We need a low-profile steering servo for the model tractors of a firm that rents them out at farm parks and fairs. Their drivers are children: the wheels get held against kerbs, the steering is sawn from lock to lock all day, and the machines live in dust, though not in rain. The tractor has a spring servo saver that takes the knocks. Plan on 1,500 a year.

It lies on its side in a bay 13.5 mm deep, on three level pads tapped M2.5, 6 mm above the bay floor. Two holes are 35.5 mm apart, with 32 mm clear between their pads. The third is midway between them and 33.3 mm back from their line, on a round pad 6 mm across. Stay within 46 mm across the side pads and under 40 g. The shaft points away from the third pad and may sit off centre, because the linkage adjusts. It must take the usual 25-tooth, 5 mm horns with an M3 screw; theirs is 15 mm long. Power and signal come from the receiver through a three-way JR plug: 6 to 8.4 V, and a 1 to 2 ms pulse.

At 8.4 V I want 0.8 N m at stall, 60° in 0.12 s or better unloaded, and 60° of travel each way. It should hold 0.2 N m for as long as a child leans on the stick, survive a long stall, and have no more than 1° of free play. Their mechanic must be able to open it with a screwdriver and change gears or electronics. We have machining, gear cutting, grinding, sheet metal, moulding and electronics assembly here, with outside suppliers for castings, heat treatment, plating, springs, motors and bearings.

The designer's answer:

Heights count from the bottom face of the case. X runs from its middle toward the shaft.

**1. What a held wheel asks for**

Stall is the sizing case: 0.8 N m on a 15 mm horn is 53 N in a steering rod square to it. Teeth, pins and bearings must bear that as a short load and about a third of it for life. The servo saver takes impacts, so I add no clutch.

**2. A 12 mm motor in a 13.5 mm bay**

I choose a bought coreless motor, 12 mm across and 17.6 mm long, giving 30,000 rpm and 4.4 mN m at stall after the drop in lead and bridge.

- Walls of 0.8 mm over its 12.04 mm bore would make the case 13.6 mm thick, which does not fit. I make the case 12 mm and let the motor show through a 3.3 mm window in each broad face. A foam ring behind its end cap shuts both windows.
- A 10 mm motor would leave room for walls. If torque follows the square of the diameter, it gives 3.1 mN m and needs about 385:1. At the same motor speed, 60° then takes 0.13 s, which is too slow.

**3. Five meshes folded onto two pins**

The ratio is 22/7 × 32/9 × 31/10 × 31/10 × 23/9 = 274. At an estimated 68% efficiency, 4.4 × 274 × 0.68 = 820 mN m.

In a single row the centre distances add up to 29.2 mm. With half the motor and half the last wheel that is 40 mm, against 32 mm between the pads. So the gears zigzag between two pins at x = -3.85 and 2.3. Motor to output is then 16.9 mm, and the case is 30 mm long.

**4. Teeth that survive stall**

- The last wheel sees 0.8 N m / 4.6 mm = 174 N at its pitch circle. Over a 3 mm face at module 0.4 that is 145 MPa before any tooth-form factor, already too much for plastic gears.
- The wheels, their pinions and the output shaft are 16MnCr5, case-hardened. I estimate up to 690 MPa at the root and 2,300 MPa on the flank at stall, to be tested.
- The first four meshes are module 0.3, our finest hob. The last is module 0.4 at 25°.
- Positive profile shift thickens the small pinions. The final one keeps a 0.76 mm rim under teeth 0.84 mm deep.
- The motor pinion is brass, pressed on the 1 mm shaft. Its wheel is 0.9 mm wide to spare it.

**5. Pins and bearings under the rod's pull**

The final pinion carries 192 N from the output wheel and 72 N from the pinion that drives its wheel. A 1.5 mm pin held only in the deck would see about 1,120 N mm, or 3,400 MPa. Held in the top cover as well, it sees about 830 MPa, under half the 1,800 MPa or so that a pin of 550 HV bears.

The output shaft runs in a 6 × 10 × 2.5 bearing above its wheel and a 2 × 6 × 2.5 below, 9.35 mm apart. The tooth force puts 132 N on the upper one. A rod 37.3 mm up adds 53 × 14.15 / 9.35 = 81 N. That makes 213 N against a static rating of 218 N. The lower takes about 90 N against 99 N.

**6. A case that splits at the gear deck**

A box with one lid would force motor and gears in from the same side. Three stacked sections, parted at 10.8 and 25 mm, let the motor enter from below and the gears from above, with a deck between them. One part then sets the motor's centre, the pins' feet and the lower bearing.

Four M1.4 × 22 screws enter from the shaft end and engage 2.3 mm of thread in the bottom cover. Their heads sit in corner notches, below the sweep of the horn.

The side lugs belong to the top cover, the third to the bottom cover. All are 1.6 mm thick and central in the thickness, so the case hangs 5.2 mm below the pads and clears the bay floor by 0.8 mm.

**7. Knowing the angle, and surviving a stall**

A flat on the shaft's lower end turns a potentiometer under the deck. The controller stops at 60°. A lug under the output wheel meets stops at 70°, before the sensor runs off its track.

After 0.6 s of stall the controller cuts the current to a third. It switches the motor off above 80 °C at a thermistor beside the motor's wall. The reduced current of 0.56 A puts about 1.9 W into the warm winding and holds 0.27 N m.

**8. Wires in the space beside the motor**

The FR4 board, 15.3 × 10.2 × 0.8 mm, lies across the shaft's direction on a ledge, backed by the bottom cover. A thermal fuse in the supply line hangs from it on two legs and lies against the bare side of the motor. Two wires run to the motor and three to the potentiometer, the latter with a loop that lets the board lift out. The three-wire lead leaves through a rubber strain relief beside the third lug. A cable tie behind the barb takes a pull.

**Making 1,500 a year**

- Case sections: milled 6061-T6, black anodised. The volume does not justify casting tools, and the pin and bearing seats would need machining anyway. Pockets open toward a seam so that cutters reach them.
- Gears: turned and hobbed. Each wheel is pressed soft onto a plain stub of its pinion and laser-welded. The pair is then sized in its bore, hardened as one, ground to length and lapped.
- Output shaft: turned and hobbed in one piece, with a milled flat and lug, a rolled serration, ground journals and nickel plate.
- Motor pinion: turned and hobbed brass.
- Strain relief: moulded EPDM. Motor ring: die-cut foam.
- Bought: motor, thermal fuse, bearings, potentiometer, pins, shims, screws, insulating film, tie, band, and lead with plug.

**Assembly and service**

1. Press both pins into the deck, before the motor blocks the anvil under the short one.
2. Press on the motor's pinion, stick on the foam ring and bond the motor in from below.
3. Add the lower bearing, shims and greased gears. Choose the upper shims for 0.05 mm of end play.
4. Add the output shaft, upper bearing and top cover.
5. Turn it over. Fit the potentiometer on the shaft's flat, then bond it, so the shaft centres it.
6. Solder the fuse to the board, with tweezers cooling its legs so that it doesn't open. Feed the lead through the bottom cover, solder the board, lay it on its ledge with the fuse in silicone on the motor, and tie the lead.
7. Close the cover, drive the four screws and calibrate neutral.

For service, the same four screws free both covers. Gears lift out as welded pairs. The board and its fuse peel off their silicone, but a new board needs eight wires soldered. The motor, with its pinion, and the potentiometer are bonded, so they are replaced together with the middle section.

**Check against the brief**

- Bay 13.5 mm deep: met, the top of the case is 12.8 mm above the floor.
- Pads: met. The 30 mm case sits in the 32 mm gap, is 41.3 mm over the lugs, of 46 mm allowed, and the holes are at 35.5 and 33.3 mm. The third pad clears the case by 0.3 mm, or 0.1 mm with the holes' play taken up.
- M2.5 screws: met for heads up to 4.5 mm across, without a washer. Beside such a head (35.5 − 4.5) / 2 − 15 leaves 0.5 mm, less 0.2 mm of play in the hole, so the blend at a side lug's root is 0.3 mm. On one of 0.8 mm the head would ride up as much as 0.15 mm. So sharp a root needs a pull test.
- Mass under 40 g: estimated at 32 g, to be weighed.
- Stall torque 0.8 N m: 0.82 calculated with a cold winding, to be tested. At 85 °C its higher resistance leaves under 0.7, so if the buyer wants 0.8 warm too, which I have yet to ask, the motor must be stronger.
- 60° in 0.12 s: 30,000 / 274 = 109 rpm gives 0.09 s, or about 0.10 s with run-up; to be tested.
- Travel of 60° each way: the stops leave 70° and the sensor 110°, so there is room; the limit itself is in the controller's program, to be tested.
- Holding 0.2 N m: 0.27 calculated; this and the long stall need a heat test.
- Free play under 1°: 0.5° estimated, to be tested.
- Horn and plug: met, with 25 teeth over 4.95 mm, an M3 thread and a three-way JR plug. The voltage range and the 1 to 2 ms pulse depend on the board's circuit and program, to be tested.
- Service with a screwdriver: met for opening and for the steel gears, missed for the motor's pinion and the electronics, since the board is soldered and the motor and potentiometer are bonded. So I supply the firm with a spare middle section, with gear pins, lower bearing, motor, potentiometer, board, fuse, lead and bottom cover ready wired, held by the same four screws; whether the old shims suit it, and neutral stays true with the old shaft, has to be tested. The miss stays open until the buyer says whether such a swap will do.
- Sawing from lock to lock all day: not shown. Brushes, potentiometer track and brass pinion wear, and each stall loads teeth and pins fully, so their lives must come from the makers or an endurance run before release.
- Dust: to be tested. The seams have no seals, so it is not waterproof.
- 1,500 a year: not shown until the work on 6,000 gear pairs is timed. The laser welding needs a new supplier, lapping 0.007 mm of play into the gear bores is skilled bench work, and a few servos will need a gear exchanged for a tight spot.

The thin margins are mine. The upper bearing has 2% in hand at 0.8 N m and none at the calculated 0.82, so a strong motor, a horn shorter than 15 mm, a rod above the shaft's end or a rod out of square with the horn, as it is toward full lock, overloads it at stall. At 60° from square the load reaches 132 + 2 × 81 = 294 N, 1.35 times the rating, and on the lower bearing 60 + 2 × 28 = 116 N, 1.2 times. Ball bearings that turn slowly and needn't run quietly may take about twice their static rating, so these can stay, but their play and roughness after many stalls at full lock have to be tested. The brass pinion runs close to its static limit, and must become steel if stalls deform it. If the controller fails, full stall puts about 130 MPa on the aluminium stops, half of yield, but running into them at speed adds a knock that is still to be tested. The motor would also go on drawing 14 W and could catch fire, so the thermal fuse on its side cuts the supply by itself at 102 °C, 22 °C above the controller's limit. Whether that is soon enough has to be tested. Without the servo saver, the teeth take every knock.

I won't release the servo without the ready-wired spare and a fuse that has passed its test.

design.py (build123d, millimetres) builds the pieces and their assembly, and ends with product, the parts list, where each made piece names the folder of its shop programs. Its other words: bodies: what moves as one, the first standing still; joins: how the copies of a body hold; joints: a tree, each at 0 in the pose drawn; couples: gears, screws, belts and cables; cables: drawn only; order: each copy with the way it comes from, and how far; show: about six seconds of the product at work; stands: false if it is held, hung or bolted down; mounted: what a wall, door or bench holds; part_of: the larger machine; in_place: wound, tied or threaded where it sits; yearly: how many are made in a year; spec: the ratings, loads, sizes and flows of such a product; drives: what moves each axis; tools: tool points with their payload; tolerances: datums, sizes and fits that matter, by piece. Part 1 of 2:

FILE: design.py
"""Slim high-voltage steering servo with flat mounting lugs.

The pieces are drawn with X along the case, Y through its thickness and Z along the output shaft.
Heights named Z_... count from the bottom face of the case.
"""
from math import acos, cos, pi, radians, sin, sqrt, tan
from typing import NamedTuple

from build123d import *


# Case
LENGTH, THICK, CORNER_R, EDGE_BREAK = 30, 12, 1.2, 0.25
Z_LOWER_SEAM, Z_UPPER_SEAM, Z_NOTCH, Z_TOP = 10.8, 25, 30.5, 33.5
NOTCH_X, NOTCH_Y, NOTCH_R, NOTCH_EDGE_R = 11.75, 3.2, 2.3, 0.45
BOSS_R, BOSS_CHAMFER, Z_BOSS = 5.8, 0.95, 34.6  # the raised roof of the upper bearing
WINDOW_W = 3.3
GROOVE_W, GROOVE_PITCH, GROOVE_DEPTH, GROOVE_CUTTER_D = 1.6, 2.9, 0.2, 6
Z_LONG_GROOVE, LONG_GROOVE_TIPS = 14.2, (-2.8, -3.55, -4.3)
Z_SHORT_GROOVE, SHORT_GROOVE_TIPS = 15.1, (-11.3, -11.9, -12.7)
LEAD_IN, BORE_LEAD_IN = 0.2, 0.15
SPIGOT_PLAY = 0.03  # a side

# Lugs, with ISO 273 clearance holes for M2.5
LUG_T, LUG_HOLE, LUG_HOLE_CHAMFER, LUG_ROOT_R, LUG_BLEND_R = 1.6, 2.9, 0.15, 1.3, 0.3  # the blend clears a 4.5 mm screw head
SIDE_LUG_PITCH, SIDE_LUG_R, Z_SIDE_LUG = 35.5, 2.9, 30
FOOT_LUG_W, FOOT_LUG_L, FOOT_LUG_R, FOOT_HOLE_DROP = 7.5, 6.7, 3.2, 3.3

# Case screws, with the type 3 pan head of JCIS 10-70
SCREW_X, SCREW_Y, SCREW_HEAD_D, SCREW_HEAD_H = 13.6, 4.6, 2.5, 0.8
SCREW_D, SCREW_PITCH, SCREW_L, SCREW_CLEAR = 1.4, 0.3, 22, 1.5
TAP_DEPTH, TAP_DRILL_DEPTH = 3.2, 4.2
SCREW_PLACES = [(sx * SCREW_X, sy * SCREW_Y) for sx, sy in ((-1, -1), (1, -1), (1, 1), (-1, 1))]

# Motor
MOTOR_X, MOTOR_D, Z_MOTOR_BACK, Z_MOTOR_FACE, MOTOR_CAP_H = -8.2, 12, 4.7, 22.3, 0.5
MOTOR_BORE = MOTOR_D + 0.04  # a bond line
GASKET_BORE, GASKET_T, GASKET_SQUEEZE = 9, 0.5, 0.15  # a foam ring behind the end cap shuts both windows
Z_MOTOR_SEAT = Z_MOTOR_BACK - GASKET_T + GASKET_SQUEEZE
MOTOR_BOSS_D, MOTOR_BOSS_H, MOTOR_BOSS_HOLE, MOTOR_SHAFT_D, MOTOR_SHAFT_L = 3, 0.6, 4, 1, 2.3
MOTOR_FRONT_T, WINDING_D, WINDING_T, WINDING_L, COMMUTATOR_H, AIR_GAP = 1, 10.2, 0.45, 14.5, 1, 0.2
MOTOR_TAG_X, MOTOR_TAG_Y, MOTOR_TAG_SIZE = 3, 2.5, (1, 0.3, 1.4)


class Gear(NamedTuple):
    module: float
    teeth: int
    shift: float
    addendum: float = 1
    thinning: float = 0.01
    pressure_angle: float = 20

    @property
    def tip_d(self):
        return self.module * (self.teeth + 2 * self.addendum + 2 * self.shift)

    @property
    def root_d(self):
        return self.module * (self.teeth - 2.5 + 2 * self.shift)


# Gear train of 274:1, pinion n drives wheel n + 1; gear 0 is on the motor, gear 5 on the output shaft
# The first three meshes would be of module 0.2 to 0.25; the finest hob is 0.3
# The large shifts leave the three loaded pinions a rim nearly as deep as their teeth
# At stall the case-hardened teeth bear 690 MPa at the root and 2300 MPa on the flank; at the steady rating 230 and 1330
# Free play at the output is 0.5 deg: 0.3 from the thinned teeth, 0.2 from the play of gears and pins
# The first wheel is thinned most, for the float of the motor in its bond, and is wide enough to spare the brass pinion
CLOSE_THINNING, FIRST_WHEEL_THINNING = 0.008, 0.025
PINIONS = [Gear(0.3, 7, 0.5, 0.85), Gear(0.3, 9, 0.7, 0.8), Gear(0.3, 10, 0.7, 0.8),
           Gear(0.3, 10, 0.7, 0.8, CLOSE_THINNING), Gear(0.4, 9, 0.55, 0.85, CLOSE_THINNING, 25)]
WHEELS = {n + 1: PINIONS[n]._replace(teeth=teeth, shift=-PINIONS[n].shift, addendum=addendum)
          for n, (teeth, addendum) in enumerate(((22, 0.95), (32, 1), (31, 1), (31, 1), (23, 1.05)))}
WHEELS[1] = WHEELS[1]._replace(thinning=FIRST_WHEEL_THINNING)
CENTRES = [pinion.module * (pinion.teeth + WHEELS[n + 1].teeth) / 2 for n, pinion in enumerate(PINIONS)]
PIN_A_X = MOTOR_X + CENTRES[0]
PIN_B_X = PIN_A_X + CENTRES[1]
OUTPUT_X = PIN_B_X + CENTRES[4]
AXIS_X = [MOTOR_X, PIN_A_X, PIN_B_X, PIN_A_X, PIN_B_X, OUTPUT_X]
WHEEL_FACE, WHEEL_GAP, Z_FIRST_WHEEL, MOTOR_PINION_L = {1: 0.9, 2: 0.55, 3: 0.75, 4: 1.6, 5: 3}, 0.2, 23.5, 1.4
Z_GEAR = [Z_MOTOR_FACE + MOTOR_SHAFT_L - MOTOR_PINION_L,
          *(Z_FIRST_WHEEL + sum(WHEEL_FACE[k] + WHEEL_GAP for k in range(1, n)) for n in WHEEL_FACE)]
Z_WHEEL_TOP = Z_GEAR[5] + WHEEL_FACE[5]
PINION_L = [MOTOR_PINION_L, Z_GEAR[3] - Z_GEAR[1], Z_GEAR[4] - Z_GEAR[2], Z_GEAR[5] - WHEEL_GAP / 2 - Z_GEAR[3], Z_WHEEL_TOP - Z_GEAR[4]]
# Each wheel is pressed soft on a plain stub of its pinion, up to the ends of the teeth, and laser-welded round the stub's end
# The pair is then sized in its bore, case-hardened as one, ground to length within 0.01 and lapped to a plug gauge
WHEEL_BORE, PRESS, GEAR_LEAD_IN = {1: 2.3, 2: 2.6, 3: 2.6, 4: 3}, 0.02, 0.1
MOTOR_PINION_BORE = MOTOR_SHAFT_D - 0.015  # pressed on the plain shaft until flush with its end
# ISO 8734 pins of 1.5 m6: pressed into the deck, a push fit in the top cover, a running fit in the gears
PIN_HOLE, PIN_D, PIN_SEAT_D, GEAR_BORE = 1.5, 1.505, 1.508, 1.512
PIN_A_L, PIN_B_L, Z_PIN_A, Z_PIN_B = 10, 12, Z_MOTOR_FACE, 20.9
# Size bands of the pins' seats, and the position zones that hold the centre distances of the gears
PIN_HOLE_BAND, PIN_SEAT_BAND = [-0.019, 0.002], [-0.005, 0.016]
PIN_ZONE, BEARING_ZONE, MOTOR_ZONE, PINION_ZONE, WHEEL_ZONE = 0.03, 0.02, 0.04, 0.02, 0.015
# A shim lies under and on top of each stack; the upper one is chosen, from 0.05 to 0.2 thick, to leave END_PLAY
SHIM_D, SHIM_BORE, SHIM_T, END_PLAY, PIN_END_PLAY = 2.5, 1.6, 0.1, 0.05, 0.15
Z_STACK_A, Z_STACK_B = Z_GEAR[3] + PINION_L[3], Z_GEAR[4] + PINION_L[4]

# Gear deck and gear room
Z_RECESS_A, Z_RECESS_B, RECESS_A_R, RECESS_B_R = Z_GEAR[1] - SHIM_T, Z_GEAR[2] - SHIM_T, 3.7, 5.1
Z_LOW_ROOF, Z_HIGH_ROOF = Z_STACK_A + SHIM_T + END_PLAY, Z_STACK_B + SHIM_T + END_PLAY
GEAR_ROOM_R, PINION_ROOM_R, RELIEF_R, Z_RELIEF = 5.2, 2.6, 3.1, 32.3
Z_SPIGOT, Z_STOP_BLOCK, STOP_GAP, STOP_TRACK_R = 26.5, Z_GEAR[5] - WHEEL_GAP, 3, 3.95

# Output shaft; its rolled V serration takes 25-tooth 5 mm servo horns
SPLINE_TEETH, SPLINE_D, SPLINE_ROOT_D, SPLINE_LAND, SPLINE_L, Z_SHAFT_END = 25, 4.95, 4.45, 0.05, 3.2, 38.1
Z_SPLINE = Z_SHAFT_END - SPLINE_L
# At stall on a 15 mm horn the upper bearing takes 213 N (static rating 218) and the lower 90 N (99)
UPPER_BEARING, Z_UPPER_BEARING, UPPER_LIP_D = (6, 10, 2.5), 31.25, 9.2
LOWER_BEARING, Z_LOWER_BEARING, LOWER_LIP_D = (2, 6, 2.5), 21.9, 5.2
Z_NECK, Z_HUB = Z_UPPER_BEARING + UPPER_BEARING[2], Z_LOWER_BEARING + LOWER_BEARING[2]
Z_UPPER_SEAT = Z_NECK + END_PLAY
# The roof covers the bearing and closes round the shaft's neck; grease fills the gap
NECK_D, NECK_HOLE, Z_BEARING_ROOF = 5, 5.15, Z_UPPER_SEAT + 0.15
RING_WALL, SHOULDER_D, HUB_D, BEARING_WAY_D = 0.45, 6.8, 2.8, 6.3
TANG_D, TANG_FLAT, Z_TANG = 1.9, 0.6, 18
STOP_LUG_R, STOP_LUG_H, STOP_LUG_HALF, STOP_LUG_ROOT_R = 3.8, 2.9, 20, 1.55  # meets the stops at 70 deg each way
HORN_SCREW_D, HORN_SCREW_L, HORN_HEAD_D, HORN_HEAD_H = 3, 5, 5.6, 2.4
HORN_TAP_DEPTH, HORN_DRILL_D, HORN_DRILL_DEPTH = 6, 2.5, 7.2
TRAVEL = 60  # each way, as the controller limits it
HORN_R = 15  # the usual steering horn, which the buyer fits

# Electronics bay, board and potentiometer
BAY_X0, BAY_X1, BAY_R, BAY_CORNER_R, Z_BAY_ROOF, FLOOR_T = -1.4, 8.9, 4.55, 1.6, 20.5, 1.2
REBATE_R, SPIGOT_H, SPIGOT_X0 = 5.2, 0.8, 0.4
BOARD_T, BOARD_PLAY, BOARD_END_PLAY = 0.8, 0.1, 0.15
Z_RIM = Z_LOWER_SEAM + SPIGOT_H
Z_BOARD = Z_RIM + BOARD_END_PLAY
Z_LEDGE = Z_BOARD + BOARD_T
# The walls of the bay key the potentiometer's flanks; its pilot is loose, so that the tang centres it before the bond sets
POT_R, POT_TAIL, POT_H, POT_PILOT_D, POT_PILOT_H = 4.5, 4.6, 3.2, 5, 0.5
# Its rotor floats in the body; a rib in the D hole presses the tang's flat home
POT_ROTOR_D, POT_FLOAT, TANG_PLAY, POT_RIB_R, POT_RIB_CRUSH = 3.6, 0.08, 0.05, 0.2, 0.02
POT_TAG_DROP, POT_TAG_L, POT_TAG_PITCH = 1.5, 1.2, 1.5
MOTOR_PAD_X, POT_PAD_Y, LEAD_PAD_X, LEAD_PAD_Y, LEAD_PAD_PITCH = 0.2, -2.9, 7.7, 3.2, 2
FILM_D, FILM_T = 8.5, 0.06
# The thermal fuse hangs from the board against the motor; its legs are long enough for cooling tweezers while they are soldered
FUSE_SIZE, FUSE_LEG, FUSE_LEG_X, Z_FUSE = (1, 5, 3), (0.15, 0.6), 1.35, 8
MOTOR_WIRE_D, POT_WIRE_D, POT_LOOP_R = 0.7, 0.6, 2

# Strain relief and lead
LEAD_X, WIRE_D = 10.35, 1.5
COLLAR, COLLAR_H, NOSE_ROOT, NOSE, NOSE_H = (6.5, 3.9), 1.6, (6.1, 3.6), (5.8, 2.9), 3.9
NECK, NECK_SLOT, BARB, BARB_TIP, BARB_H = (5.9, 3.1), (5.7, 2.9), (6.1, 3.8), (5.4, 2.5), 1
LEAD_MOUTH, LEAD_GRIP = (4.8, 1.8), (4.4, 1.35)  # the passage narrows from the nose to the neck
TIE_W, TIE_T, TIE_HEAD = 1.8, 0.7, 2.6  # a cable tie behind the barb takes a pull on the lead
Z_TIE = FLOOR_T + BARB_H

# JR plug: three sockets at 2.54 pitch for 0.64 square pins
PLUG_L, PLUG_W, PLUG_T, PLUG_PITCH = 14, 7.9, 2.4, 2.54
PLUG_NOSE_W, PLUG_KEY = 7.6, 0.35
PLUG_GRIP_X, PLUG_GRIP_STEP, PLUG_WINDOW_X, PLUG_LATCH_X, PLUG_RAMP_X, PLUG_RAMP = 8.8, 0.3, 3.6, 5.7, 7.4, 0.3
CONTACT_X, CONTACT_L, CONTACT_W, CONTACT_T = 0.8, 9.5, 1.6, 1.6
PLUG_AT, PLUG_HEADING, PLUG_RISE = (-5.3, -20.85, 3.8), -26.5, 9.5

# The coiled lead: x, y, z and roll of the ribbon's middle wire, from the strain relief to the plug
BAND_AT, BAND_HEADING, BAND_GAP, BAND_INSIDE, BAND_R, BAND_CORD = (18.1, -31.8, 3.8), -40, 2.4, (6.6, 5), 1.5, 1.3
LEAD_PATH = [
    (8.9, -12, 6.3, 0), (8.3, -17, 6.6, 5), (9.4, -22, 6.8, 15), (12.8, -27.4, 6, 40), (17.7, -32.5, 3.8, 90),
    (24.3, -39.4, 2.5, 90), (30.7, -44.3, 2.3, 90), (36, -43.2, 2.3, 90), (36.6, -38.3, 2.3, 90), (31.2, -33.8, 2.4, 90),
    (24.7, -32.9, 3, 90), (18.6, -31.3, 3.8, 90), (13, -26.4, 2.4, 90), (7.5, -20.8, 2.3, 90), (5.8, -14.8, 2.3, 90),
    (10.1, -11.3, 2.3, 90), (14.1, -15.5, 2.3, 90), (16, -23.8, 2.9, 90), (19.5, -30.1, 3.8, 90), (25.2, -31.4, 3, 90),
    (31.7, -32.3, 2.4, 90), (38, -37.7, 2.3, 90), (37.1, -44.3, 2.3, 90), (30.3, -45.8, 2.3, 90), (23.3, -40.6, 2.5, 90),
    (16.7, -33.6, 3.8, 90), (12, -30, 5.6, 90)]

ON_BASE = (Align.CENTER, Align.CENTER, Align.MIN)
UNDER_TOP = (Align.CENTER, Align.CENTER, Align.MAX)


def polar(r, angle):
    return r * cos(angle), r * sin(angle)


def circle_at(part, x, z, diameter):
    """The circular edges of that diameter about (x, 0, z)."""
    return [edge for edge in part.edges().filter_by(GeomType.CIRCLE)
            if abs(edge.radius - diameter / 2) < 0.005 and (edge.arc_center - Vector(x, 0, z)).length < 0.005]


def half_tooth(gear, r):
    """Half the angle that an involute tooth spans at radius r."""
    alpha = radians(gear.pressure_angle)
    pitch_d = gear.module * gear.teeth
    thickness = gear.module * (pi / 2 + 2 * gear.shift * tan(alpha)) - gear.thinning
    phi = acos(min(1, pitch_d / 2 * cos(alpha) / r))
    return thickness / pitch_d + tan(alpha) - alpha - tan(phi) + phi


def gear_sketch(gear):
    """The toothed outline, with a tooth on +X."""
    root, tip, step = gear.root_d / 2, gear.tip_d / 2, 2 * pi / gear.teeth
    foot = max(root, gear.module * gear.teeth / 2 * cos(radians(gear.pressure_angle)))
    flank = [(r, half_tooth(gear, r)) for r in (foot + (tip - foot) * share for share in (0, 0.12, 0.33, 0.66, 1))]
    at_foot, at_tip = flank[0][1], flank[-1][1]
    with BuildLine(mode=Mode.PRIVATE) as tooth:
        for side in (-1, 1):
            for stretch in (flank[:3], flank[2:]):
                ThreePointArc(*(polar(r, side * half) for r, half in stretch))
            if foot > root:
                Line(polar(root, side * at_foot), polar(foot, side * at_foot))
        ThreePointArc(polar(tip, -at_tip), (tip, 0), polar(tip, at_tip))
        ThreePointArc(polar(root, at_foot), polar(root, step / 2), polar(root, step - at_foot))
    with BuildSketch(mode=Mode.PRIVATE) as outline:
        make_face([edge.rotate(Axis.Z, 360 * k / gear.teeth) for k in range(gear.teeth) for edge in tooth.edges()])
    return outline.sketch


def serration_sketch():
    """The spline's section: straight flanks between narrow lands, with a tooth on +X."""
    step, crest, root = 2 * pi / SPLINE_TEETH, SPLINE_LAND / SPLINE_D, SPLINE_LAND / SPLINE_ROOT_D
    tooth = [(SPLINE_D, -crest), (SPLINE_D, crest), (SPLINE_ROOT_D, step / 2 - root), (SPLINE_ROOT_D, step / 2 + root)]
    with BuildSketch(mode=Mode.PRIVATE) as section:
        Polygon(*(polar(d / 2, k * step + angle) for k in range(SPLINE_TEETH) for d, angle in tooth), align=None)
    return section.sketch


def lug_hole_mouths(part):
    """The edges of the mounting holes on the side of the screw heads."""
    return [edge for edge in part.edges().filter_by(GeomType.CIRCLE) if abs(edge.radius - LUG_HOLE / 2) < 0.005 and edge.arc_center.Y < 0]


def bay_sketch(radius, inset=0):
    """Plan of the electronics bay: square toward the motor, round at the shaft end."""
    with BuildSketch(mode=Mode.PRIVATE) as plan:
        with BuildLine():
            r = radius - inset
            Polyline((BAY_X1, r), (BAY_X0 + inset, r), (BAY_X0 + inset, -r), (BAY_X1, -r))
            ThreePointArc((BAY_X1, -r), (BAY_X1 + r, 0), (BAY_X1, r))
        make_face()
        fillet(plan.vertices().group_by(Axis.X)[0], BAY_CORNER_R - inset)
    return plan.sketch


def groove_centre(tip, end):
    """Where the groove cutter leaves the face; end is +1 for the shaft end of the case, -1 for the motor end."""
    return tip + end * sqrt(GROOVE_DEPTH * (GROOVE_CUTTER_D - GROOVE_DEPTH))


def groove_sketch(tip, end):
    """A cooling groove that runs round one end of the case and out of both broad faces."""
    x = groove_centre(tip, end)
    with BuildSketch(mode=Mode.PRIVATE) as plan:
        with Locations((x + end * LENGTH / 2, 0)):
            Rectangle(LENGTH, THICK + 2)
        RectangleRounded(LENGTH - 2 * GROOVE_DEPTH, THICK - 2 * GROOVE_DEPTH, CORNER_R - GROOVE_DEPTH, mode=Mode.SUBTRACT)
        with Locations(*((x, side * (THICK / 2 - GROOVE_DEPTH + GROOVE_CUTTER_D / 2)) for side in (-1, 1))):
            Circle(GROOVE_CUTTER_D / 2)
    return plan.sketch


GROOVES = [(z + k * GROOVE_PITCH, tip, end)
           for z, tips, end in ((Z_LONG_GROOVE, LONG_GROOVE_TIPS, 1), (Z_SHORT_GROOVE, SHORT_GROOVE_TIPS, -1))
           for k, tip in enumerate(tips)]


def make_bottom_cover():
    with BuildPart() as cover:
        with BuildSketch():
            RectangleRounded(LENGTH, THICK, CORNER_R)
        extrude(amount=Z_LOWER_SEAM)
        chamfer(cover.edges().group_by(Axis.Z)[0], EDGE_BREAK)
        # Spigot that enters the middle section and backs up the board
        with BuildSketch(Plane.XY.offset(Z_LOWER_SEAM)):
            add(bay_sketch(REBATE_R, SPIGOT_PLAY))
            with Locations((SPIGOT_X0, 0)):
                Rectangle(LENGTH, THICK, align=(Align.MAX, Align.CENTER), mode=Mode.SUBTRACT)
        extrude(amount=SPIGOT_H)
        # Room for the wires, seat and windows for the motor
        with BuildSketch(Plane.XY.offset(FLOOR_T)):
            with Locations(((MOTOR_X + BAY_X1) / 2, 0)):
                SlotCenterToCenter(BAY_X1 - MOTOR_X, 2 * BAY_R)
        extrude(amount=Z_RIM, mode=Mode.SUBTRACT)
        with BuildSketch(Plane.XY.offset(Z_MOTOR_SEAT)):
            with Locations((MOTOR_X, 0)):
                Circle(MOTOR_BORE / 2)
                Rectangle(WINDOW_W, THICK + 2)
        extrude(amount=Z_RIM, mode=Mode.SUBTRACT)
        # Slot for the strain relief
        with BuildSketch():
            with Locations((LEAD_X, 0)):
                SlotOverall(*NECK_SLOT)
        extrude(amount=FLOOR_T, mode=Mode.SUBTRACT)
        chamfer(cover.faces().sort_by(Axis.Z)[0].inner_wires()[0].edges(), LEAD_IN)
        # Mounting lug
        with BuildSketch(Plane.XZ) as lug:
            Rectangle(FOOT_LUG_W, FOOT_LUG_L, align=(Align.CENTER, Align.MAX))
            fillet(lug.vertices().group_by(Axis.Y)[0], FOOT_LUG_R)
            Rectangle(FOOT_LUG_W + 4 * LUG_ROOT_R, FLOOR_T / 2, align=(Align.CENTER, Align.MIN))
            fillet([v for v in lug.vertices() if abs(v.Y) < 0.01 and abs(v.X) < FOOT_LUG_W / 2 + 0.01], LUG_ROOT_R)
            with Locations((0, -FOOT_HOLE_DROP)):
                Circle(LUG_HOLE / 2, mode=Mode.SUBTRACT)
        extrude(amount=LUG_T / 2, both=True)
        chamfer(lug_hole_mouths(cover), LUG_HOLE_CHAMFER)
        # Tapped holes for the case screws
        with Locations(*((x, y, Z_LOWER_SEAM) for x, y in SCREW_PLACES)):
            Hole(SCREW_D / 2, TAP_DEPTH)
            Hole((SCREW_D - SCREW_PITCH) / 2, TAP_DRILL_DEPTH)
    return cover.part


def make_middle_section():
    def level(z):
        return Plane.XY.offset(z - Z_LOWER_SEAM)

    with BuildPart() as section:
        with BuildSketch():
            RectangleRounded(LENGTH, THICK, CORNER_R)
        extrude(amount=Z_UPPER_SEAM - Z_LOWER_SEAM)
        for z, tip, end in GROOVES:
            with BuildSketch(level(z)):
                add(groove_sketch(tip, end))
            extrude(amount=GROOVE_W / 2, both=True, mode=Mode.SUBTRACT)
        # Two spigots locate the top cover; the one at the shaft rises into the travel stops
        with BuildSketch(level(Z_UPPER_SEAM)):
            with Locations((MOTOR_X, 0), (OUTPUT_X, 0)):
                Circle(GEAR_ROOM_R - SPIGOT_PLAY)
        extrude(amount=Z_SPIGOT - Z_UPPER_SEAM)
        with BuildSketch(level(Z_SPIGOT)):
            with Locations((OUTPUT_X, 0)):
                Circle(GEAR_ROOM_R - SPIGOT_PLAY)
                Rectangle(THICK, THICK, align=(Align.MIN, Align.CENTER), mode=Mode.SUBTRACT)
        extrude(amount=Z_STOP_BLOCK - Z_SPIGOT)
        # Track in which the shaft's lug swings between the stops
        with BuildSketch(level(Z_UPPER_SEAM)):
            with Locations((OUTPUT_X, 0)):
                Circle(STOP_TRACK_R)
                Rectangle(THICK, THICK, align=(Align.MAX, Align.CENTER), mode=Mode.SUBTRACT)
                Rectangle(STOP_GAP, THICK, align=(Align.MIN, Align.CENTER))
        extrude(amount=Z_SPIGOT - Z_UPPER_SEAM, mode=Mode.SUBTRACT)
        # Recesses for the first two wheels, and the way in for the lower bearing
        for x, radius, z in ((PIN_A_X, RECESS_A_R, Z_RECESS_A), (PIN_A_X, RECESS_B_R, Z_UPPER_SEAM), (PIN_B_X, RECESS_B_R, Z_RECESS_B), (OUTPUT_X, BEARING_WAY_D / 2, Z_RECESS_B)):
            with Locations(level(z) * Pos(x, 0)):
                Cylinder(radius, Z_STOP_BLOCK - z, align=ON_BASE, mode=Mode.SUBTRACT)
        with Locations(level(Z_RECESS_B) * Pos(OUTPUT_X, 0)):
            CounterBoreHole(LOWER_LIP_D / 2, LOWER_BEARING[1] / 2, Z_RECESS_B - Z_LOWER_BEARING, Z_RECESS_B - Z_BAY_ROOF)
        chamfer(circle_at(section, OUTPUT_X, Z_RECESS_B - Z_LOWER_SEAM, LOWER_BEARING[1]), GEAR_LEAD_IN)
        # Seats for the gear pins; the one over the motor goes through the deck
        for x, z, foot in ((PIN_A_X, Z_RECESS_A, Z_PIN_A), (PIN_B_X, Z_RECESS_B, Z_PIN_B)):
            with Locations(level(z) * Pos(x, 0)):
                Hole(PIN_HOLE / 2, z - foot)
            chamfer(circle_at(section, x, z - Z_LOWER_SEAM, PIN_HOLE), GEAR_LEAD_IN)
        # Motor bore, which breaks out of both faces as windows
        with BuildSketch():
            with Locations((MOTOR_X, 0)):
                Circle(MOTOR_BORE / 2)
                Rectangle(WINDOW_W, THICK + 2)
        extrude(amount=Z_MOTOR_FACE - Z_LOWER_SEAM, mode=Mode.SUBTRACT)
        with Locations((MOTOR_X, 0)):
            Hole(MOTOR_BOSS_HOLE / 2)
        # Electronics bay, with a rebate for the board and the bottom cover
        for radius, z in ((BAY_R, Z_BAY_ROOF), (REBATE_R, Z_LEDGE)):
            with BuildSketch():
                add(bay_sketch(radius))
            extrude(amount=z - Z_LOWER_SEAM, mode=Mode.SUBTRACT)
        chamfer(section.faces().filter_by(Plane.XY).group_by(Axis.Z)[0].sort_by(SortBy.AREA)[-1].inner_wires()[0].edges(), LEAD_IN)
        with Locations(*SCREW_PLACES):
            Hole(SCREW_CLEAR / 2)
    return section.part


def side_lug():
    """The lug on +X, about the height of its hole, blended into the end face all round."""
    root = LENGTH / 2 - 0.03  # the blends start just inside the face
    tip = SIDE_LUG_PITCH / 2 + SIDE_LUG_R
    with BuildPart(mode=Mode.PRIVATE) as lug:
        with BuildSketch(Plane.XZ) as profile:
            Rectangle(2 * root, THICK)
            SlotOverall(2 * tip, 2 * SIDE_LUG_R)
            fillet(profile.vertices().filter_by_position(Axis.X, root - 0.01, root + 0.01).filter_by_position(Axis.Y, -SIDE_LUG_R - 0.01, SIDE_LUG_R + 0.01), LUG_ROOT_R)
            split(bisect_by=Plane.YZ.offset(root + 0.02))
            with Locations((SIDE_LUG_PITCH / 2, 0)):
                Circle(LUG_HOLE / 2, mode=Mode.SUBTRACT)
        extrude(amount=LUG_T / 2 + LUG_BLEND_R + 0.1, both=True)
        with BuildSketch(Plane.XY.offset(Z_TOP - Z_SIDE_LUG)) as plan:
            Rectangle(2 * root, THICK)
            Rectangle(2 * tip + 2, LUG_T)
            fillet(plan.vertices().filter_by_position(Axis.X, root - 0.01, root + 0.01).filter_by_position(Axis.Y, -LUG_T, LUG_T), LUG_BLEND_R)
        extrude(amount=Z_UPPER_SEAM - Z_TOP, mode=Mode.INTERSECT)
    return lug.part


def make_top_cover():
    def level(z):
        return Plane.XY.offset(z - Z_UPPER_SEAM)

    with BuildPart() as cover:
        with BuildSketch():
            RectangleRounded(LENGTH, THICK, CORNER_R)
        extrude(amount=Z_TOP - Z_UPPER_SEAM)
        with Locations(*(Location((0, 0, Z_SIDE_LUG - Z_UPPER_SEAM), (0, 0, turn)) for turn in (0, 180))):
            add(side_lug())
        chamfer(lug_hole_mouths(cover), LUG_HOLE_CHAMFER)
        # Boss over the upper bearing
        with Locations(level(Z_TOP) * Pos(OUTPUT_X, 0)):
            Cylinder(BOSS_R, Z_BOSS - Z_TOP, align=ON_BASE)
        chamfer(cover.edges().group_by(Axis.Z)[-1], BOSS_CHAMFER)
        # Corner notches for the screw heads
        with BuildSketch(level(Z_NOTCH), mode=Mode.PRIVATE) as crown:
            Rectangle(2 * NOTCH_X, THICK)
            fillet(crown.vertices(), NOTCH_EDGE_R)
            Rectangle(SIDE_LUG_PITCH + 2, 2 * NOTCH_Y)
            fillet([v for v in crown.vertices() if abs(abs(v.X) - NOTCH_X) < 0.01 and abs(v.Y) < NOTCH_Y + 0.01], NOTCH_R)
        with BuildSketch(level(Z_NOTCH)):
            Rectangle(SIDE_LUG_PITCH, THICK + 2)
            add(crown.sketch_local, mode=Mode.SUBTRACT)
        extrude(amount=Z_BOSS - Z_NOTCH, mode=Mode.SUBTRACT)
        # Gear room
        with BuildSketch():
            with Locations(((MOTOR_X + OUTPUT_X) / 2, 0)):
                SlotCenterToCenter(OUTPUT_X - MOTOR_X, 2 * GEAR_ROOM_R)
        extrude(amount=Z_LOW_ROOF - Z_UPPER_SEAM, mode=Mode.SUBTRACT)
        chamfer(cover.faces().sort_by(Axis.Z)[0].inner_wires()[0].edges(), LEAD_IN)
        # One bore holds the output wheel and, above it, the bearing
        for x, diameter, z in ((OUTPUT_X, UPPER_BEARING[1], Z_UPPER_SEAT), (OUTPUT_X, UPPER_LIP_D, Z_BEARING_ROOF), (OUTPUT_X, NECK_HOLE, Z_BOSS)):
            with Locations((x, 0)):
                Cylinder(diameter / 2, z - Z_UPPER_SEAM, align=ON_BASE, mode=Mode.SUBTRACT)
        chamfer(circle_at(cover, OUTPUT_X, Z_LOW_ROOF - Z_UPPER_SEAM, UPPER_BEARING[1]), BORE_LEAD_IN)
        # Room for the final pinion, relief over the motor, and seats for the gear pins
        for x, diameter, z in ((PIN_B_X, 2 * PINION_ROOM_R, Z_HIGH_ROOF), (MOTOR_X, 2 * RELIEF_R, Z_RELIEF),
                               (PIN_A_X, PIN_SEAT_D, Z_PIN_A + PIN_A_L + PIN_END_PLAY), (PIN_B_X, PIN_SEAT_D, Z_PIN_B + PIN_B_L + PIN_END_PLAY)):
            with Locations((x, 0)):
                Cylinder(diameter / 2, z - Z_UPPER_SEAM, align=ON_BASE, mode=Mode.SUBTRACT)
        for x, z in ((PIN_A_X, Z_LOW_ROOF), (PIN_B_X, Z_HIGH_ROOF)):
            chamfer(circle_at(cover, x, z - Z_UPPER_SEAM, PIN_SEAT_D), LEAD_IN)
        with Locations(*SCREW_PLACES):
            Hole(SCREW_CLEAR / 2)
    return cover.part


def make_motor_pinion():
    with BuildPart() as pinion:
        with BuildSketch():
            add(gear_sketch(PINIONS[0]))
            Circle(MOTOR_PINION_BORE / 2, mode=Mode.SUBTRACT)
        extrude(amount=PINION_L[0])
        chamfer(circle_at(pinion, 0, 0, MOTOR_PINION_BORE), GEAR_LEAD_IN / 2)
    return pinion.part


def stepped_pinion(n):
    """Pinion n, with a stub at its foot for wheel n."""
    with BuildPart() as pinion:
        Cylinder((WHEEL_BORE[n] + PRESS) / 2, WHEEL_FACE[n], align=ON_BASE)
        chamfer(pinion.edges().group_by(Axis.Z)[0], GEAR_LEAD_IN / 2)
        with BuildSketch(Plane.XY.offset(WHEEL_FACE[n])):
            add(gear_sketch(PINIONS[n]))
        extrude(amount=PINION_L[n] - WHEEL_FACE[n])
        Hole(GEAR_BORE / 2)
        chamfer(circle_at(pinion, 0, 0, GEAR_BORE), GEAR_LEAD_IN / 2)
    return pinion.part


def bored_wheel(n):
    with BuildPart() as wheel:
        with BuildSketch():
            add(gear_sketch(WHEELS[n]))
            Circle(WHEEL_BORE[n] / 2, mode=Mode.SUBTRACT)
        extrude(amount=WHEEL_FACE[n])
        chamfer(circle_at(wheel, 0, WHEEL_FACE[n], WHEEL_BORE[n]), GEAR_LEAD_IN)
    return wheel.part


def make_first_pinion():
    return stepped_pinion(1)


def make_short_pinion():
    return stepped_pinion(2)


def make_long_pinion():
    return stepped_pinion(3)


def make_final_pinion():
    return stepped_pinion(4)


def make_first_wheel():
    return bored_wheel(1)


def make_narrow_wheel():
    return bored_wheel(2)


def make_third_wheel():
    return bored_wheel(3)


def make_wide_wheel():
    return bored_wheel(4)


def make_output_shaft():
    """Origin: the underside of the wheel."""
    def level(z):
        return Plane.XY.offset(z - Z_GEAR[5])

    with BuildPart() as shaft:
        with BuildSketch():
            add(gear_sketch(WHEELS[5]))
        extrude(amount=WHEEL_FACE[5])
        for diameter, z0, z1 in ((TANG_D, Z_TANG, Z_LOWER_BEARING), (LOWER_BEARING[0], Z_LOWER_BEARING, Z_HUB), (HUB_D, Z_HUB, Z_GEAR[5]),
                                 (SHOULDER_D, Z_GEAR[5], Z_UPPER_BEARING), (UPPER_BEARING[0], Z_UPPER_BEARING, Z_NECK), (NECK_D, Z_NECK, Z_SPLINE)):
            with Locations(level(z0)):
                Cylinder(diameter / 2, z1 - z0, align=ON_BASE)
        chamfer(shaft.edges().group_by(Axis.Z)[0], LEAD_IN)
        chamfer(circle_at(shaft, 0, Z_NECK - Z_GEAR[5], UPPER_BEARING[0]), LEAD_IN)
        # Spline, with a lead-in for the horn
        with BuildSketch(level(Z_SPLINE)):
            add(serration_sketch())
        extrude(amount=SPLINE_L)
        with BuildSketch(Plane.XZ.shift_origin((0, 0, Z_SHAFT_END - Z_GEAR[5]))):
            Polygon((NECK_D / 2 - LEAD_IN, 0), (NECK_D / 2, -LEAD_IN), (NECK_D / 2, 0), align=None)
        revolve(axis=Axis.Z, mode=Mode.SUBTRACT)
        # Lug that meets the travel stops
        with BuildSketch() as lug:
            Polygon((0, 0), *(polar(2 * STOP_LUG_R, radians(side * STOP_LUG_HALF)) for side in (-1, 1)), align=None)
            Circle(STOP_LUG_R, mode=Mode.INTERSECT)
            Circle(HUB_D / 2)
            fillet([v for v in lug.vertices() if abs(v.Y) > 0.1 and v.X < HUB_D / 2], STOP_LUG_ROOT_R)
        extrude(amount=-STOP_LUG_H)
        # Flat that turns the potentiometer
        with Locations(level(Z_TANG) * Pos(TANG_FLAT + TANG_D / 2, 0)):
            Box(TANG_D, TANG_D, Z_LOWER_BEARING - Z_TANG, align=ON_BASE, mode=Mode.SUBTRACT)
        with Locations(level(Z_SHAFT_END)):
            Hole(HORN_SCREW_D / 2, HORN_TAP_DEPTH)
            Hole(HORN_DRILL_D / 2, HORN_DRILL_DEPTH)
    return shaft.part


def make_control_board():
    with BuildPart() as board:
        with BuildSketch():
            add(bay_sketch(REBATE_R, BOARD_PLAY))
        extrude(amount=BOARD_T)
    return board.part


def lead_passage():
    """The way through the strain relief: a funnel from the nose, then a light grip."""
    with BuildPart(mode=Mode.PRIVATE) as passage:
        for size, z in ((LEAD_MOUTH, -COLLAR_H - NOSE_H), (LEAD_GRIP, 0)):
            with BuildSketch(Plane.XY.offset(z)):
                SlotOverall(*size)
        loft()
        with BuildSketch():
            SlotOverall(*LEAD_GRIP)
        extrude(amount=Z_TIE)
    return passage.part


def make_strain_relief():
    with BuildPart() as relief:
        with BuildSketch():
            RectangleRounded(*COLLAR, 0.3)
        extrude(amount=-COLLAR_H)
        for size, drop in ((NOSE_ROOT, COLLAR_H), (NOSE, COLLAR_H + NOSE_H)):
            with BuildSketch(Plane.XY.offset(-drop)):
                RectangleRounded(*size, 0.3)
        loft()
        with BuildSketch():
            SlotOverall(*NECK)
        extrude(amount=FLOOR_T)
        # The barb folds into the empty passage as it goes through the slot
        for size, z in ((BARB, FLOOR_T), (BARB_TIP, Z_TIE)):
            with BuildSketch(Plane.XY.offset(z)):
                SlotOverall(*size)
        loft()
        add(lead_passage(), mode=Mode.SUBTRACT)
    return relief.part


def make_motor_gasket():
    return ring(MOTOR_D, GASKET_BORE, GASKET_T)


# Bought parts


def make_motor_can():
    """Shell and central magnet. Origin: the middle of the front face."""
    length = Z_MOTOR_FACE - Z_MOTOR_BACK - MOTOR_CAP_H
    with BuildPart() as can:
        Cylinder(MOTOR_D / 2, length, align=UNDER_TOP)
        chamfer(can.edges().group_by(Axis.Z)[-1], LEAD_IN)
        Cylinder(MOTOR_BOSS_D / 2, MOTOR_BOSS_H, align=ON_BASE)
        with Locations((0, 0, -MOTOR_FRONT_T)):
            Cylinder(WINDING_D / 2 + AIR_GAP, length, align=UNDER_TOP, mode=Mode.SUBTRACT)
            Cylinder(WINDING_D / 2 - WINDING_T - AIR_GAP, WINDING_L - COMMUTATOR_H, align=UNDER_TOP)
        Hole(MOTOR_SHAFT_D / 2 + 0.02)
    return can.part


def make_motor_cap():
    with BuildPart() as cap:
        Cylinder(MOTOR_D / 2, MOTOR_CAP_H, align=ON_BASE)
        with Locations((MOTOR_TAG_X, -MOTOR_TAG_Y), (MOTOR_TAG_X, MOTOR_TAG_Y)):
            Box(*MOTOR_TAG_SIZE, align=UNDER_TOP)
    return cap.part


def make_motor_rotor():
    """Shaft, commutator plate and self-supporting cup winding."""
    with BuildPart() as rotor:
        with Locations((0, 0, -MOTOR_FRONT_T - 2 * AIR_GAP)):
            Cylinder(WINDING_D / 2, WINDING_L, align=UNDER_TOP)
            Cylinder(WINDING_D / 2 - WINDING_T, WINDING_L - COMMUTATOR_H, align=UNDER_TOP, mode=Mode.SUBTRACT)
        with Locations((0, 0, MOTOR_SHAFT_L)):
            Cylinder(MOTOR_SHAFT_D / 2, MOTOR_SHAFT_L + Z_MOTOR_FACE - Z_MOTOR_BACK - MOTOR_CAP_H - END_PLAY, align=UNDER_TOP)
        chamfer(rotor.edges().group_by(Axis.Z)[-1], 0.1)
    return rotor.part


def ring(outer_d, inner_d, width):
    with BuildPart() as part:
        with BuildSketch():
            Circle(outer_d / 2)
            Circle(inner_d / 2, mode=Mode.SUBTRACT)
        extrude(amount=width)
    return part.part


def inner_ring(bore, outside, width):
    return ring(bore + 2 * RING_WALL, bore, width)


def outer_ring(bore, outside, width):
    """The outer ring with the balls and cage, which lie below its faces."""
    with BuildPart() as part:
        add(ring(outside, outside - 2 * RING_WALL, width))
        with Locations((0, 0, 0.1)):
            add(ring(outside - RING_WALL, bore + 2 * RING_WALL + 0.06, width - 0.2))
    return part.part


def make_upper_inner_ring():
    return inner_ring(*UPPER_BEARING)


def make_upper_outer_ring():
    return outer_ring(*UPPER_BEARING)


def make_lower_inner_ring():
    return inner_ring(*LOWER_BEARING)


def make_lower_outer_ring():
    return outer_ring(*LOWER_BEARING)


def dowel(length):
    with BuildPart() as pin:
        Cylinder(PIN_D / 2, length, align=ON_BASE)
        chamfer(pin.edges().filter_by(GeomType.CIRCLE), BORE_LEAD_IN)
    return pin.part


def make_gear_pin():
    return dowel(PIN_A_L)


def make_long_gear_pin():
    return dowel(PIN_B_L)


def make_shim():
    return ring(SHIM_D, SHIM_BORE, SHIM_T)


def make_potentiometer_body():
    """Origin: the middle of the mounting face."""
    with BuildPart() as body:
        with BuildSketch():
            Circle(POT_R)
            Rectangle(POT_TAIL, 2 * POT_R, align=(Align.MAX, Align.CENTER))
        extrude(amount=-POT_H)
        Cylinder(POT_PILOT_D / 2, POT_PILOT_H, align=ON_BASE)
        with Locations((0, 0, POT_PILOT_H)):
            CounterBoreHole(TANG_D / 2 + LEAD_IN, POT_ROTOR_D / 2 + POT_FLOAT, POT_H)
        with Locations((-POT_TAIL - POT_TAG_L / 2, 0, -POT_TAG_DROP)):
            with GridLocations(0, POT_TAG_PITCH, 1, 3):
                Box(POT_TAG_L, 0.7, 0.3)
    return body.part


def make_potentiometer_rotor():
    """The D hole goes right through, so that the assembler sees the tang's flat."""
    with BuildPart() as rotor:
        with BuildSketch(Plane.XY.offset(POT_PILOT_H)):
            Circle(POT_ROTOR_D / 2)
            with BuildSketch(mode=Mode.SUBTRACT):
                Circle(TANG_D / 2 + TANG_PLAY)
                with Locations((TANG_FLAT + TANG_D / 2, 0)):
                    Rectangle(TANG_D, TANG_D, mode=Mode.SUBTRACT)
        extrude(amount=-POT_H + END_PLAY)
        chamfer(rotor.faces().sort_by(Axis.Z)[-1].inner_wires()[0].edges(), LEAD_IN)
        with Locations((POT_RIB_CRUSH - TANG_D / 2 - POT_RIB_R, 0, 0)):
            Cylinder(POT_RIB_R, POT_H - POT_PILOT_H - END_PLAY, align=UNDER_TOP)
    return rotor.part


def make_thermal_fuse():
    """Origin: the middle of the side on the motor; the legs step out from the ends and up to the board."""
    thick, length, _ = FUSE_SIZE
    leg_t, leg_w = FUSE_LEG
    ends = [side * (length + leg_w) / 2 for side in (-1, 1)]
    with BuildPart() as fuse:
        Box(*FUSE_SIZE, align=(Align.MIN, Align.CENTER, Align.CENTER))
        with Locations(*((thick / 2, y, 0) for y in ends)):
            Box(FUSE_LEG_X - thick / 2, leg_w, leg_t, align=(Align.MIN, Align.CENTER, Align.MIN))
        with Locations(*((FUSE_LEG_X, y, 0) for y in ends)):
            Box(leg_t, leg_w, Z_BOARD - Z_FUSE, align=(Align.MAX, Align.CENTER, Align.MIN))
    return fuse.part


def make_lead_tie():
    with BuildPart() as tie:
        with BuildSketch():
            SlotOverall(3 * WIRE_D + 2 * TIE_T, WIRE_D + 2 * TIE_T)
        extrude(amount=TIE_W)
        with Locations((-1.5 * WIRE_D - TIE_HEAD / 2, 0)):
            Box(TIE_HEAD, TIE_HEAD, TIE_HEAD, align=ON_BASE)
        with BuildSketch():
            SlotOverall(3 * WIRE_D, WIRE_D)
        extrude(amount=TIE_HEAD, mode=Mode.SUBTRACT)
    return tie.part


def make_insulating_film():
    with BuildPart() as film:
        Cylinder(FILM_D / 2, FILM_T, align=ON_BASE)
    return film.part


def make_case_screw():
    with BuildPart() as screw:
        Cylinder(SCREW_HEAD_D / 2, SCREW_HEAD_H, align=ON_BASE)
        fillet(screw.edges().group_by(Axis.Z)[-1], SCREW_HEAD_H / 2)
        with BuildSketch(Plane.XY.offset(SCREW_HEAD_H)):
            Rectangle(1.5, 0.35)
            Rectangle(0.35, 1.5)
        extrude(amount=-0.55, mode=Mode.SUBTRACT)
        Cylinder(SCREW_D / 2, SCREW_L, align=UNDER_TOP)
        chamfer(screw.edges().group_by(Axis.Z)[0], LEAD_IN)
    return screw.part


def make_horn_screw():
    with BuildPart() as screw:
        with BuildSketch(Plane.XZ):
            with BuildLine():
                rim, crown = (HORN_HEAD_D / 2, 1), (1.2, HORN_HEAD_H)
                Polyline(crown, (0, HORN_HEAD_H), (0, -HORN_SCREW_L), (HORN_SCREW_D / 2 - 0.35, -HORN_SCREW_L),
                         (HORN_SCREW_D / 2, 0.35 - HORN_SCREW_L), (HORN_SCREW_D / 2, 0), (HORN_HEAD_D / 2, 0), rim)
                RadiusArc(rim, crown, -2)
            make_face()
        revolve(axis=Axis.Z)
        with BuildSketch(Plane.XY.offset(HORN_HEAD_H)):
            Rectangle(3, 0.6)
            Rectangle(0.6, 3)
        extrude(amount=-1.5, mode=Mode.SUBTRACT)
    return screw.part


def make_plug_housing():
    """Origin: the middle of the front face; the wires enter from +X and the latches face -Y."""
    def row(x, y):
        return Locations(*((x, y, k * PLUG_PITCH) for k in (-1, 0, 1)))

    from_front = (Align.MIN, Align.CENTER, Align.CENTER)
    face = -PLUG_T / 2
    with BuildPart() as housing:
        # The nose's two chamfers key it in the receiver's socket
        with BuildSketch(Plane.YZ) as nose:
            Rectangle(PLUG_T, PLUG_NOSE_W)
            chamfer(nose.vertices().group_by(Axis.X)[0], PLUG_KEY)
        extrude(amount=PLUG_GRIP_X)
        with Locations((PLUG_GRIP_X, PLUG_GRIP_STEP / 2)):
            Box(PLUG_L - PLUG_GRIP_X, PLUG_T + PLUG_GRIP_STEP, PLUG_W, align=from_front)
        with BuildSketch():
            Polygon((PLUG_WINDOW_X, face), (PLUG_RAMP_X, face), (PLUG_WINDOW_X, face + 2 * PLUG_RAMP), align=None)
        extrude(amount=PLUG_W / 2, both=True, mode=Mode.SUBTRACT)
        with row(CONTACT_X, 0):
            Box(PLUG_L, CONTACT_T, CONTACT_W, align=from_front, mode=Mode.SUBTRACT)
        with row(0, 0):
            Box(CONTACT_X, 0.9, 0.9, align=from_front, mode=Mode.SUBTRACT)
        with row(PLUG_WINDOW_X, face):
            Box(PLUG_LATCH_X - PLUG_WINDOW_X, PLUG_T, CONTACT_W, align=from_front, mode=Mode.SUBTRACT)
            Box(PLUG_RAMP_X - PLUG_WINDOW_X, PLUG_RAMP, CONTACT_W, align=from_front, mode=Mode.SUBTRACT)
    return housing.part


def make_plug_contact():
    with BuildPart() as contact:
        Box(CONTACT_L, CONTACT_T, CONTACT_W, align=(Align.MIN, Align.CENTER, Align.CENTER))
        chamfer(contact.edges().filter_by(Axis.X), 0.25)
        Box(6, 0.64, 0.64, align=(Align.MIN, Align.CENTER, Align.CENTER), mode=Mode.SUBTRACT)
    return contact.part


def make_lead_band():
    """An elastic band in two turns, which cross under the coil."""
    width, height = BAND_INSIDE
    with BuildPart() as band:
        with BuildSketch(*(Plane.XY.offset(side * BAND_GAP / 2) for side in (-1, 1))):
            RectangleRounded(width + 2 * BAND_CORD, height + 2 * BAND_CORD, BAND_R + BAND_CORD)
            RectangleRounded(width, height, BAND_R, mode=Mode.SUBTRACT)
        extrude(amount=BAND_CORD / 2, both=True)
        fillet(band.edges().filter_by(Plane.XY), 0.45 * BAND_CORD)
        with BuildSketch(Plane.XZ.offset((height + BAND_CORD) / 2)):
            for side in (-1, 1):
                SlotCenterPoint((0, 0), (width / 2 - BAND_R, side * BAND_GAP / 2), 0.8 * BAND_CORD)
        extrude(amount=0.4 * BAND_CORD, both=True)
    return band.part


# The servo lies on a broad face, its shaft pointing to +y
LYING = Location((0, 0, THICK / 2), (-90, 0, 0))
PLUG = Pos(PLUG_AT) * Rot(0, 0, PLUG_HEADING) * Rot(0, -PLUG_RISE, 0)
BAND = Pos(BAND_AT) * Rot(0, 0, BAND_HEADING + 90) * Rot(90, 0, 0)


def at(x, z, y=0, turn=0):
    return LYING * Location((x, y, z), (0, 0, turn))


def point(x, y, z):
    return [round(v, 3) for v in at(x, z, y).position]


def gear_turn(n):
    """The angle of gear n at which its pinion meshes with the next wheel."""
    if n == 5:
        return 0
    toward = 180 if AXIS_X[n] < AXIS_X[n + 1] else 0
    teeth = PINIONS[n].teeth
    return (toward + 180 + 180 / teeth - (gear_turn(n + 1) - toward) * WHEELS[n + 1].teeth / teeth) % (360 / teeth)


def gear_place(n):
    return at(AXIS_X[n], Z_GEAR[n], turn=gear_turn(n))


def held(x, z, diameter, zone, **size):
    """A bore or journal about (x, 0) whose axis is held within a zone."""
    return {"at": [x, 0, round(z, 3)], "d": diameter, "position": zone, **size}


def lead_wire(k):
    """Wire k (-1, 0, 1) of the lead, from its hole in the board, in a slack S to the tie, and on to its contact."""
    x, up = LEAD_X + k * WIRE_D, Vector(0, 0, 1)
    out = [[point(LEAD_PAD_X + k * LEAD_PAD_PITCH, LEAD_PAD_Y, Z_BOARD), [0, -1, 0]]]
    out += [[point(x, 0, z), [0, -1, 0]] for z in (Z_TIE + TIE_W, 0, -COLLAR_H - NOSE_H)]
    middle = [Vector(point(LEAD_X, 0, -COLLAR_H - NOSE_H)), *(Vector(p[:3]) for p in LEAD_PATH), (PLUG * Pos(PLUG_L, 0, 0)).position]
    for before, here, after, (*_, roll) in zip(middle, middle[1:], middle[2:], LEAD_PATH):
        way = ((here - before).normalized() + (after - here).normalized()).normalized()
        side = up.cross(way).normalized()
        across = side * cos(radians(roll)) + way.cross(side) * sin(radians(roll))
        out.append([here + across * k * WIRE_D, way])
    into_plug = PLUG.position - (PLUG * Pos(1, 0, 0)).position
    out += [[(PLUG * Pos(x, 0, k * PLUG_PITCH)).position, into_plug] for x in (PLUG_L, CONTACT_X + CONTACT_L)]
    return {"d": WIRE_D, "finish": "black plastic", "through": [["case", *([round(v, 3) for v in part] for part in row)] for row in out]}


def motor_wire(side, colour):
    y, z = side * MOTOR_TAG_Y, Z_MOTOR_BACK - 1
    bend = 3.5 * MOTOR_WIRE_D
    return {"d": MOTOR_WIRE_D, "finish": f"{colour} plastic", "through": [
        ["case", point(MOTOR_X + MOTOR_TAG_X + MOTOR_TAG_SIZE[0] / 2, y, z), [1, 0, 0]], ["case", point(MOTOR_PAD_X - bend, y, z), [1, 0, 0]],
        ["case", point(MOTOR_PAD_X, y, z + bend), [0, 1, 0]], ["case", point(MOTOR_PAD_X, y, Z_BOARD), [0, 1, 0]]]}

def pot_wire(k, colour):
    """From its tag round a service loop, which lets the board be lifted out, to its hole."""
    r, x, y, z = POT_LOOP_R, OUTPUT_X - POT_TAIL - POT_TAG_L, -k * POT_TAG_PITCH, Z_BAY_ROOF - POT_TAG_DROP
    pad_x, low = OUTPUT_X + k * POT_TAG_PITCH, z - 2 * r
    way = Vector(pad_x - x, POT_PAD_Y - y).normalized()
    rows = [(point(x, y, z), [-1, 0, 0]), (point(x - r, y, z - r), [0, -1, 0]), (point(x, y, low), [1, 0, 0]),
            (point(pad_x - r * way.X, POT_PAD_Y - r * way.Y, low), [round(way.X, 3), 0, round(-way.Y, 3)]),
            (point(pad_x, POT_PAD_Y, low - r), [0, -1, 0]), (point(pad_x, POT_PAD_Y, Z_LEDGE), [0, -1, 0])]
    return {"d": POT_WIRE_D, "finish": f"{colour} plastic", "through": [["case", *row] for row in rows]}


if __name__ == "__main__":
    case_screw, shim, plug_contact = make_case_screw(), make_shim(), make_plug_contact()
    assembly = Compound(children=[
        at(0, Z_LOWER_SEAM) * make_middle_section(),  # Middle section-1
        at(0, 0) * make_bottom_cover(),  # Bottom cover-1
        at(0, Z_UPPER_SEAM) * make_top_cover(),  # Top cover-1
        *[at(x, Z_NOTCH, y) * case_screw for x, y in SCREW_PLACES],  # Case screw
        at(MOTOR_X, Z_MOTOR_FACE) * make_motor_can(),  # Motor can-1
        at(MOTOR_X, Z_MOTOR_BACK) * make_motor_cap(),  # Motor cap-1
        at(MOTOR_X, Z_MOTOR_FACE) * make_motor_rotor(),  # Motor rotor-1
        gear_place(0) * make_motor_pinion(),  # Motor pinion-1
        at(MOTOR_X, Z_MOTOR_BACK - GASKET_T) * make_motor_gasket(),  # Motor gasket-1
        at(PIN_A_X, Z_PIN_A) * make_gear_pin(),  # Gear pin-1
        at(PIN_B_X, Z_PIN_B) * make_long_gear_pin(),  # Long gear pin-1
        *[at(x, z) * shim for x, z in ((PIN_A_X, Z_RECESS_A), (PIN_B_X, Z_RECESS_B), (PIN_A_X, Z_STACK_A), (PIN_B_X, Z_STACK_B))],  # Shim
        gear_place(1) * make_first_pinion(),  # First pinion-1
        gear_place(2) * make_short_pinion(),  # Short pinion-1
        gear_place(3) * make_long_pinion(),  # Long pinion-1
        gear_place(4) * make_final_pinion(),  # Final pinion-1
        gear_place(1) * make_first_wheel(),  # First wheel-1
        gear_place(2) * make_narrow_wheel(),  # Narrow wheel-1
        gear_place(3) * make_third_wheel(),  # Third wheel-1
        gear_place(4) * make_wide_wheel(),  # Wide wheel-1
        gear_place(5) * make_output_shaft(),  # Output shaft-1
        at(OUTPUT_X, Z_SHAFT_END) * make_horn_screw(),  # Horn screw-1
        at(OUTPUT_X, Z_UPPER_BEARING) * make_upper_inner_ring(),  # Upper inner ring-1
        at(OUTPUT_X, Z_UPPER_BEARING) * make_upper_outer_ring(),  # Upper outer ring-1
        at(OUTPUT_X, Z_LOWER_BEARING) * make_lower_inner_ring(),  # Lower inner ring-1
        at(OUTPUT_X, Z_LOWER_BEARING) * make_lower_outer_ring(),  # Lower outer ring-1
        at(OUTPUT_X, Z_BAY_ROOF) * make_potentiometer_body(),  # Potentiometer body-1
        at(OUTPUT_X, Z_BAY_ROOF) * make_potentiometer_rotor(),  # Potentiometer rotor-1
        at(0, Z_BOARD) * make_control_board(),  # Control board-1
        at(MOTOR_X + MOTOR_D / 2, Z_FUSE) * make_thermal_fuse(),  # Thermal fuse-1
        at(MOTOR_X, FLOOR_T) * make_insulating_film(),  # Insulating film-1
        at(LEAD_X, 0) * make_strain_relief(),  # Strain relief-1
        at(LEAD_X, Z_TIE) * make_lead_tie(),  # Lead tie-1
        PLUG * make_plug_housing(),  # Plug housing-1
        *[PLUG * Pos(CONTACT_X, 0, k * PLUG_PITCH) * plug_contact for k in (-1, 0, 1)],  # Plug contact
        BAND * make_lead_band(),  # Lead band-1
    ])

COMPOUND_GEARS = (1, 2, 3, 4)
GEAR_JOINTS = ["motor", "gear 1", "gear 2", "gear 3", "gear 4", "output"]
PINION_COPIES = ["Motor pinion-1", "First pinion-1", "Short pinion-1", "Long pinion-1", "Final pinion-1"]
WHEEL_COPIES = {1: "First wheel-1", 2: "Narrow wheel-1", 3: "Third wheel-1", 4: "Wide wheel-1", 5: "Output shaft-1"}
ABOVE, BELOW = [0, 1, 0], [0, -1, 0]
CASE_METAL = {"material": "aluminium 6061-T6", "finish": "black anodised"}
GEAR_STEEL = {"material": "case-hardening steel 16MnCr5", "finish": "steel"}
PIN_STEEL = {"material": "bearing steel 100Cr6", "finish": "steel"}
MOTOR = "coreless DC motor 12 x 17.6 with 1 mm shaft, 8.4 V, 30000 rpm, 4.7 ohm, 4.7 mNm and 1.8 A at stall"
POTENTIOMETER = "hollow-shaft servo potentiometer 9 mm, 5 kohm, 220 deg"
MR106, MR62 = "ball bearing MR106 6x10x2.5, greased", "ball bearing MR62 2x6x2.5, greased"
JR_PLUG = "JR servo plug with its supply lead, 3 way, 2.54 pitch, 8.4 V 3 A"

product = {
    "name": "Slim steering servo",
    "yearly": 1500,
    "part_of": "radio-controlled model tractor",
    "pieces": {
        "Middle section": {"folder": "middle_section", **CASE_METAL},
        "Bottom cover": {"folder": "bottom_cover", **CASE_METAL, "threads": [
            {"male": False, "d": SCREW_D, "pitch": SCREW_PITCH, "from": [x, y, Z_LOWER_SEAM], "to": [x, y, Z_LOWER_SEAM - TAP_DEPTH]} for x, y in SCREW_PLACES]},
        "Top cover": {"folder": "top_cover", **CASE_METAL},
        "Motor pinion": {"folder": "motor_pinion", "material": "brass C360", "finish": "brass"},
        "First pinion": {"folder": "first_pinion", **GEAR_STEEL},
        "Short pinion": {"folder": "short_pinion", **GEAR_STEEL},
        "Long pinion": {"folder": "long_pinion", **GEAR_STEEL},
        "Final pinion": {"folder": "final_pinion", **GEAR_STEEL},
        "First wheel": {"folder": "first_wheel", **GEAR_STEEL},
        "Narrow wheel": {"folder": "narrow_wheel", **GEAR_STEEL},
        "Third wheel": {"folder": "third_wheel", **GEAR_STEEL},
        "Wide wheel": {"folder": "wide_wheel", **GEAR_STEEL},
        "Output shaft": {"folder": "output_shaft", **GEAR_STEEL, "finish": "nickel"},
        "Control board": {"folder": "control_board", "material": "FR4", "finish": "green plastic"},
        "Strain relief": {"folder": "strain_relief", "material": "rubber EPDM", "finish": "black rubber"},
        "Motor gasket": {"folder": "motor_gasket", "material": "foam", "finish": "#f2ecd8 plastic"},  # closed-cell, self-adhesive
        "Motor can": {"bought": MOTOR, "finish": "nickel", "material": "steel", "grams": 7.2},  # with its magnet
        "Motor cap": {"bought": MOTOR, "finish": "#f2ecd8 plastic", "material": "PBT-GF30", "grams": 0.3},
        "Motor rotor": {"bought": MOTOR, "finish": "copper", "material": "copper", "grams": 1.3},  # with its steel shaft
        "Potentiometer body": {"bought": POTENTIOMETER, "finish": "blue plastic", "material": "PBT-GF30", "grams": 0.45},
        "Potentiometer rotor": {"bought": POTENTIOMETER, "finish": "white plastic", "material": "acetal (POM)", "grams": 0.05},
        "Thermal fuse": {"bought": "flat one-shot thermal fuse for battery packs 5 x 3 x 1, 102 C, 2 A DC", "finish": "white plastic", "material": "PBT-GF30", "grams": 0.04},
        "Upper inner ring": {"bought": MR106, "finish": "steel", "grams": 0.18},
        "Upper outer ring": {"bought": MR106, "finish": "steel", "grams": 0.37},
        "Lower inner ring": {"bought": MR62, "finish": "steel", "grams": 0.07},
        "Lower outer ring": {"bought": MR62, "finish": "steel", "grams": 0.21},
        "Gear pin": {"bought": "ISO 8734 hardened ground dowel pin 1.5x10 m6", **PIN_STEEL},
        "Long gear pin": {"bought": "ISO 8734 hardened ground dowel pin 1.5x12 m6", **PIN_STEEL},
        "Shim": {"bought": "brass shim washer 1.6x2.5x0.1", "finish": "brass", "material": "brass C260"},
        "Insulating film": {"bought": "self-adhesive polyimide dot 8.5", "finish": "#c8781e plastic", "material": "PET", "grams": 0.01},
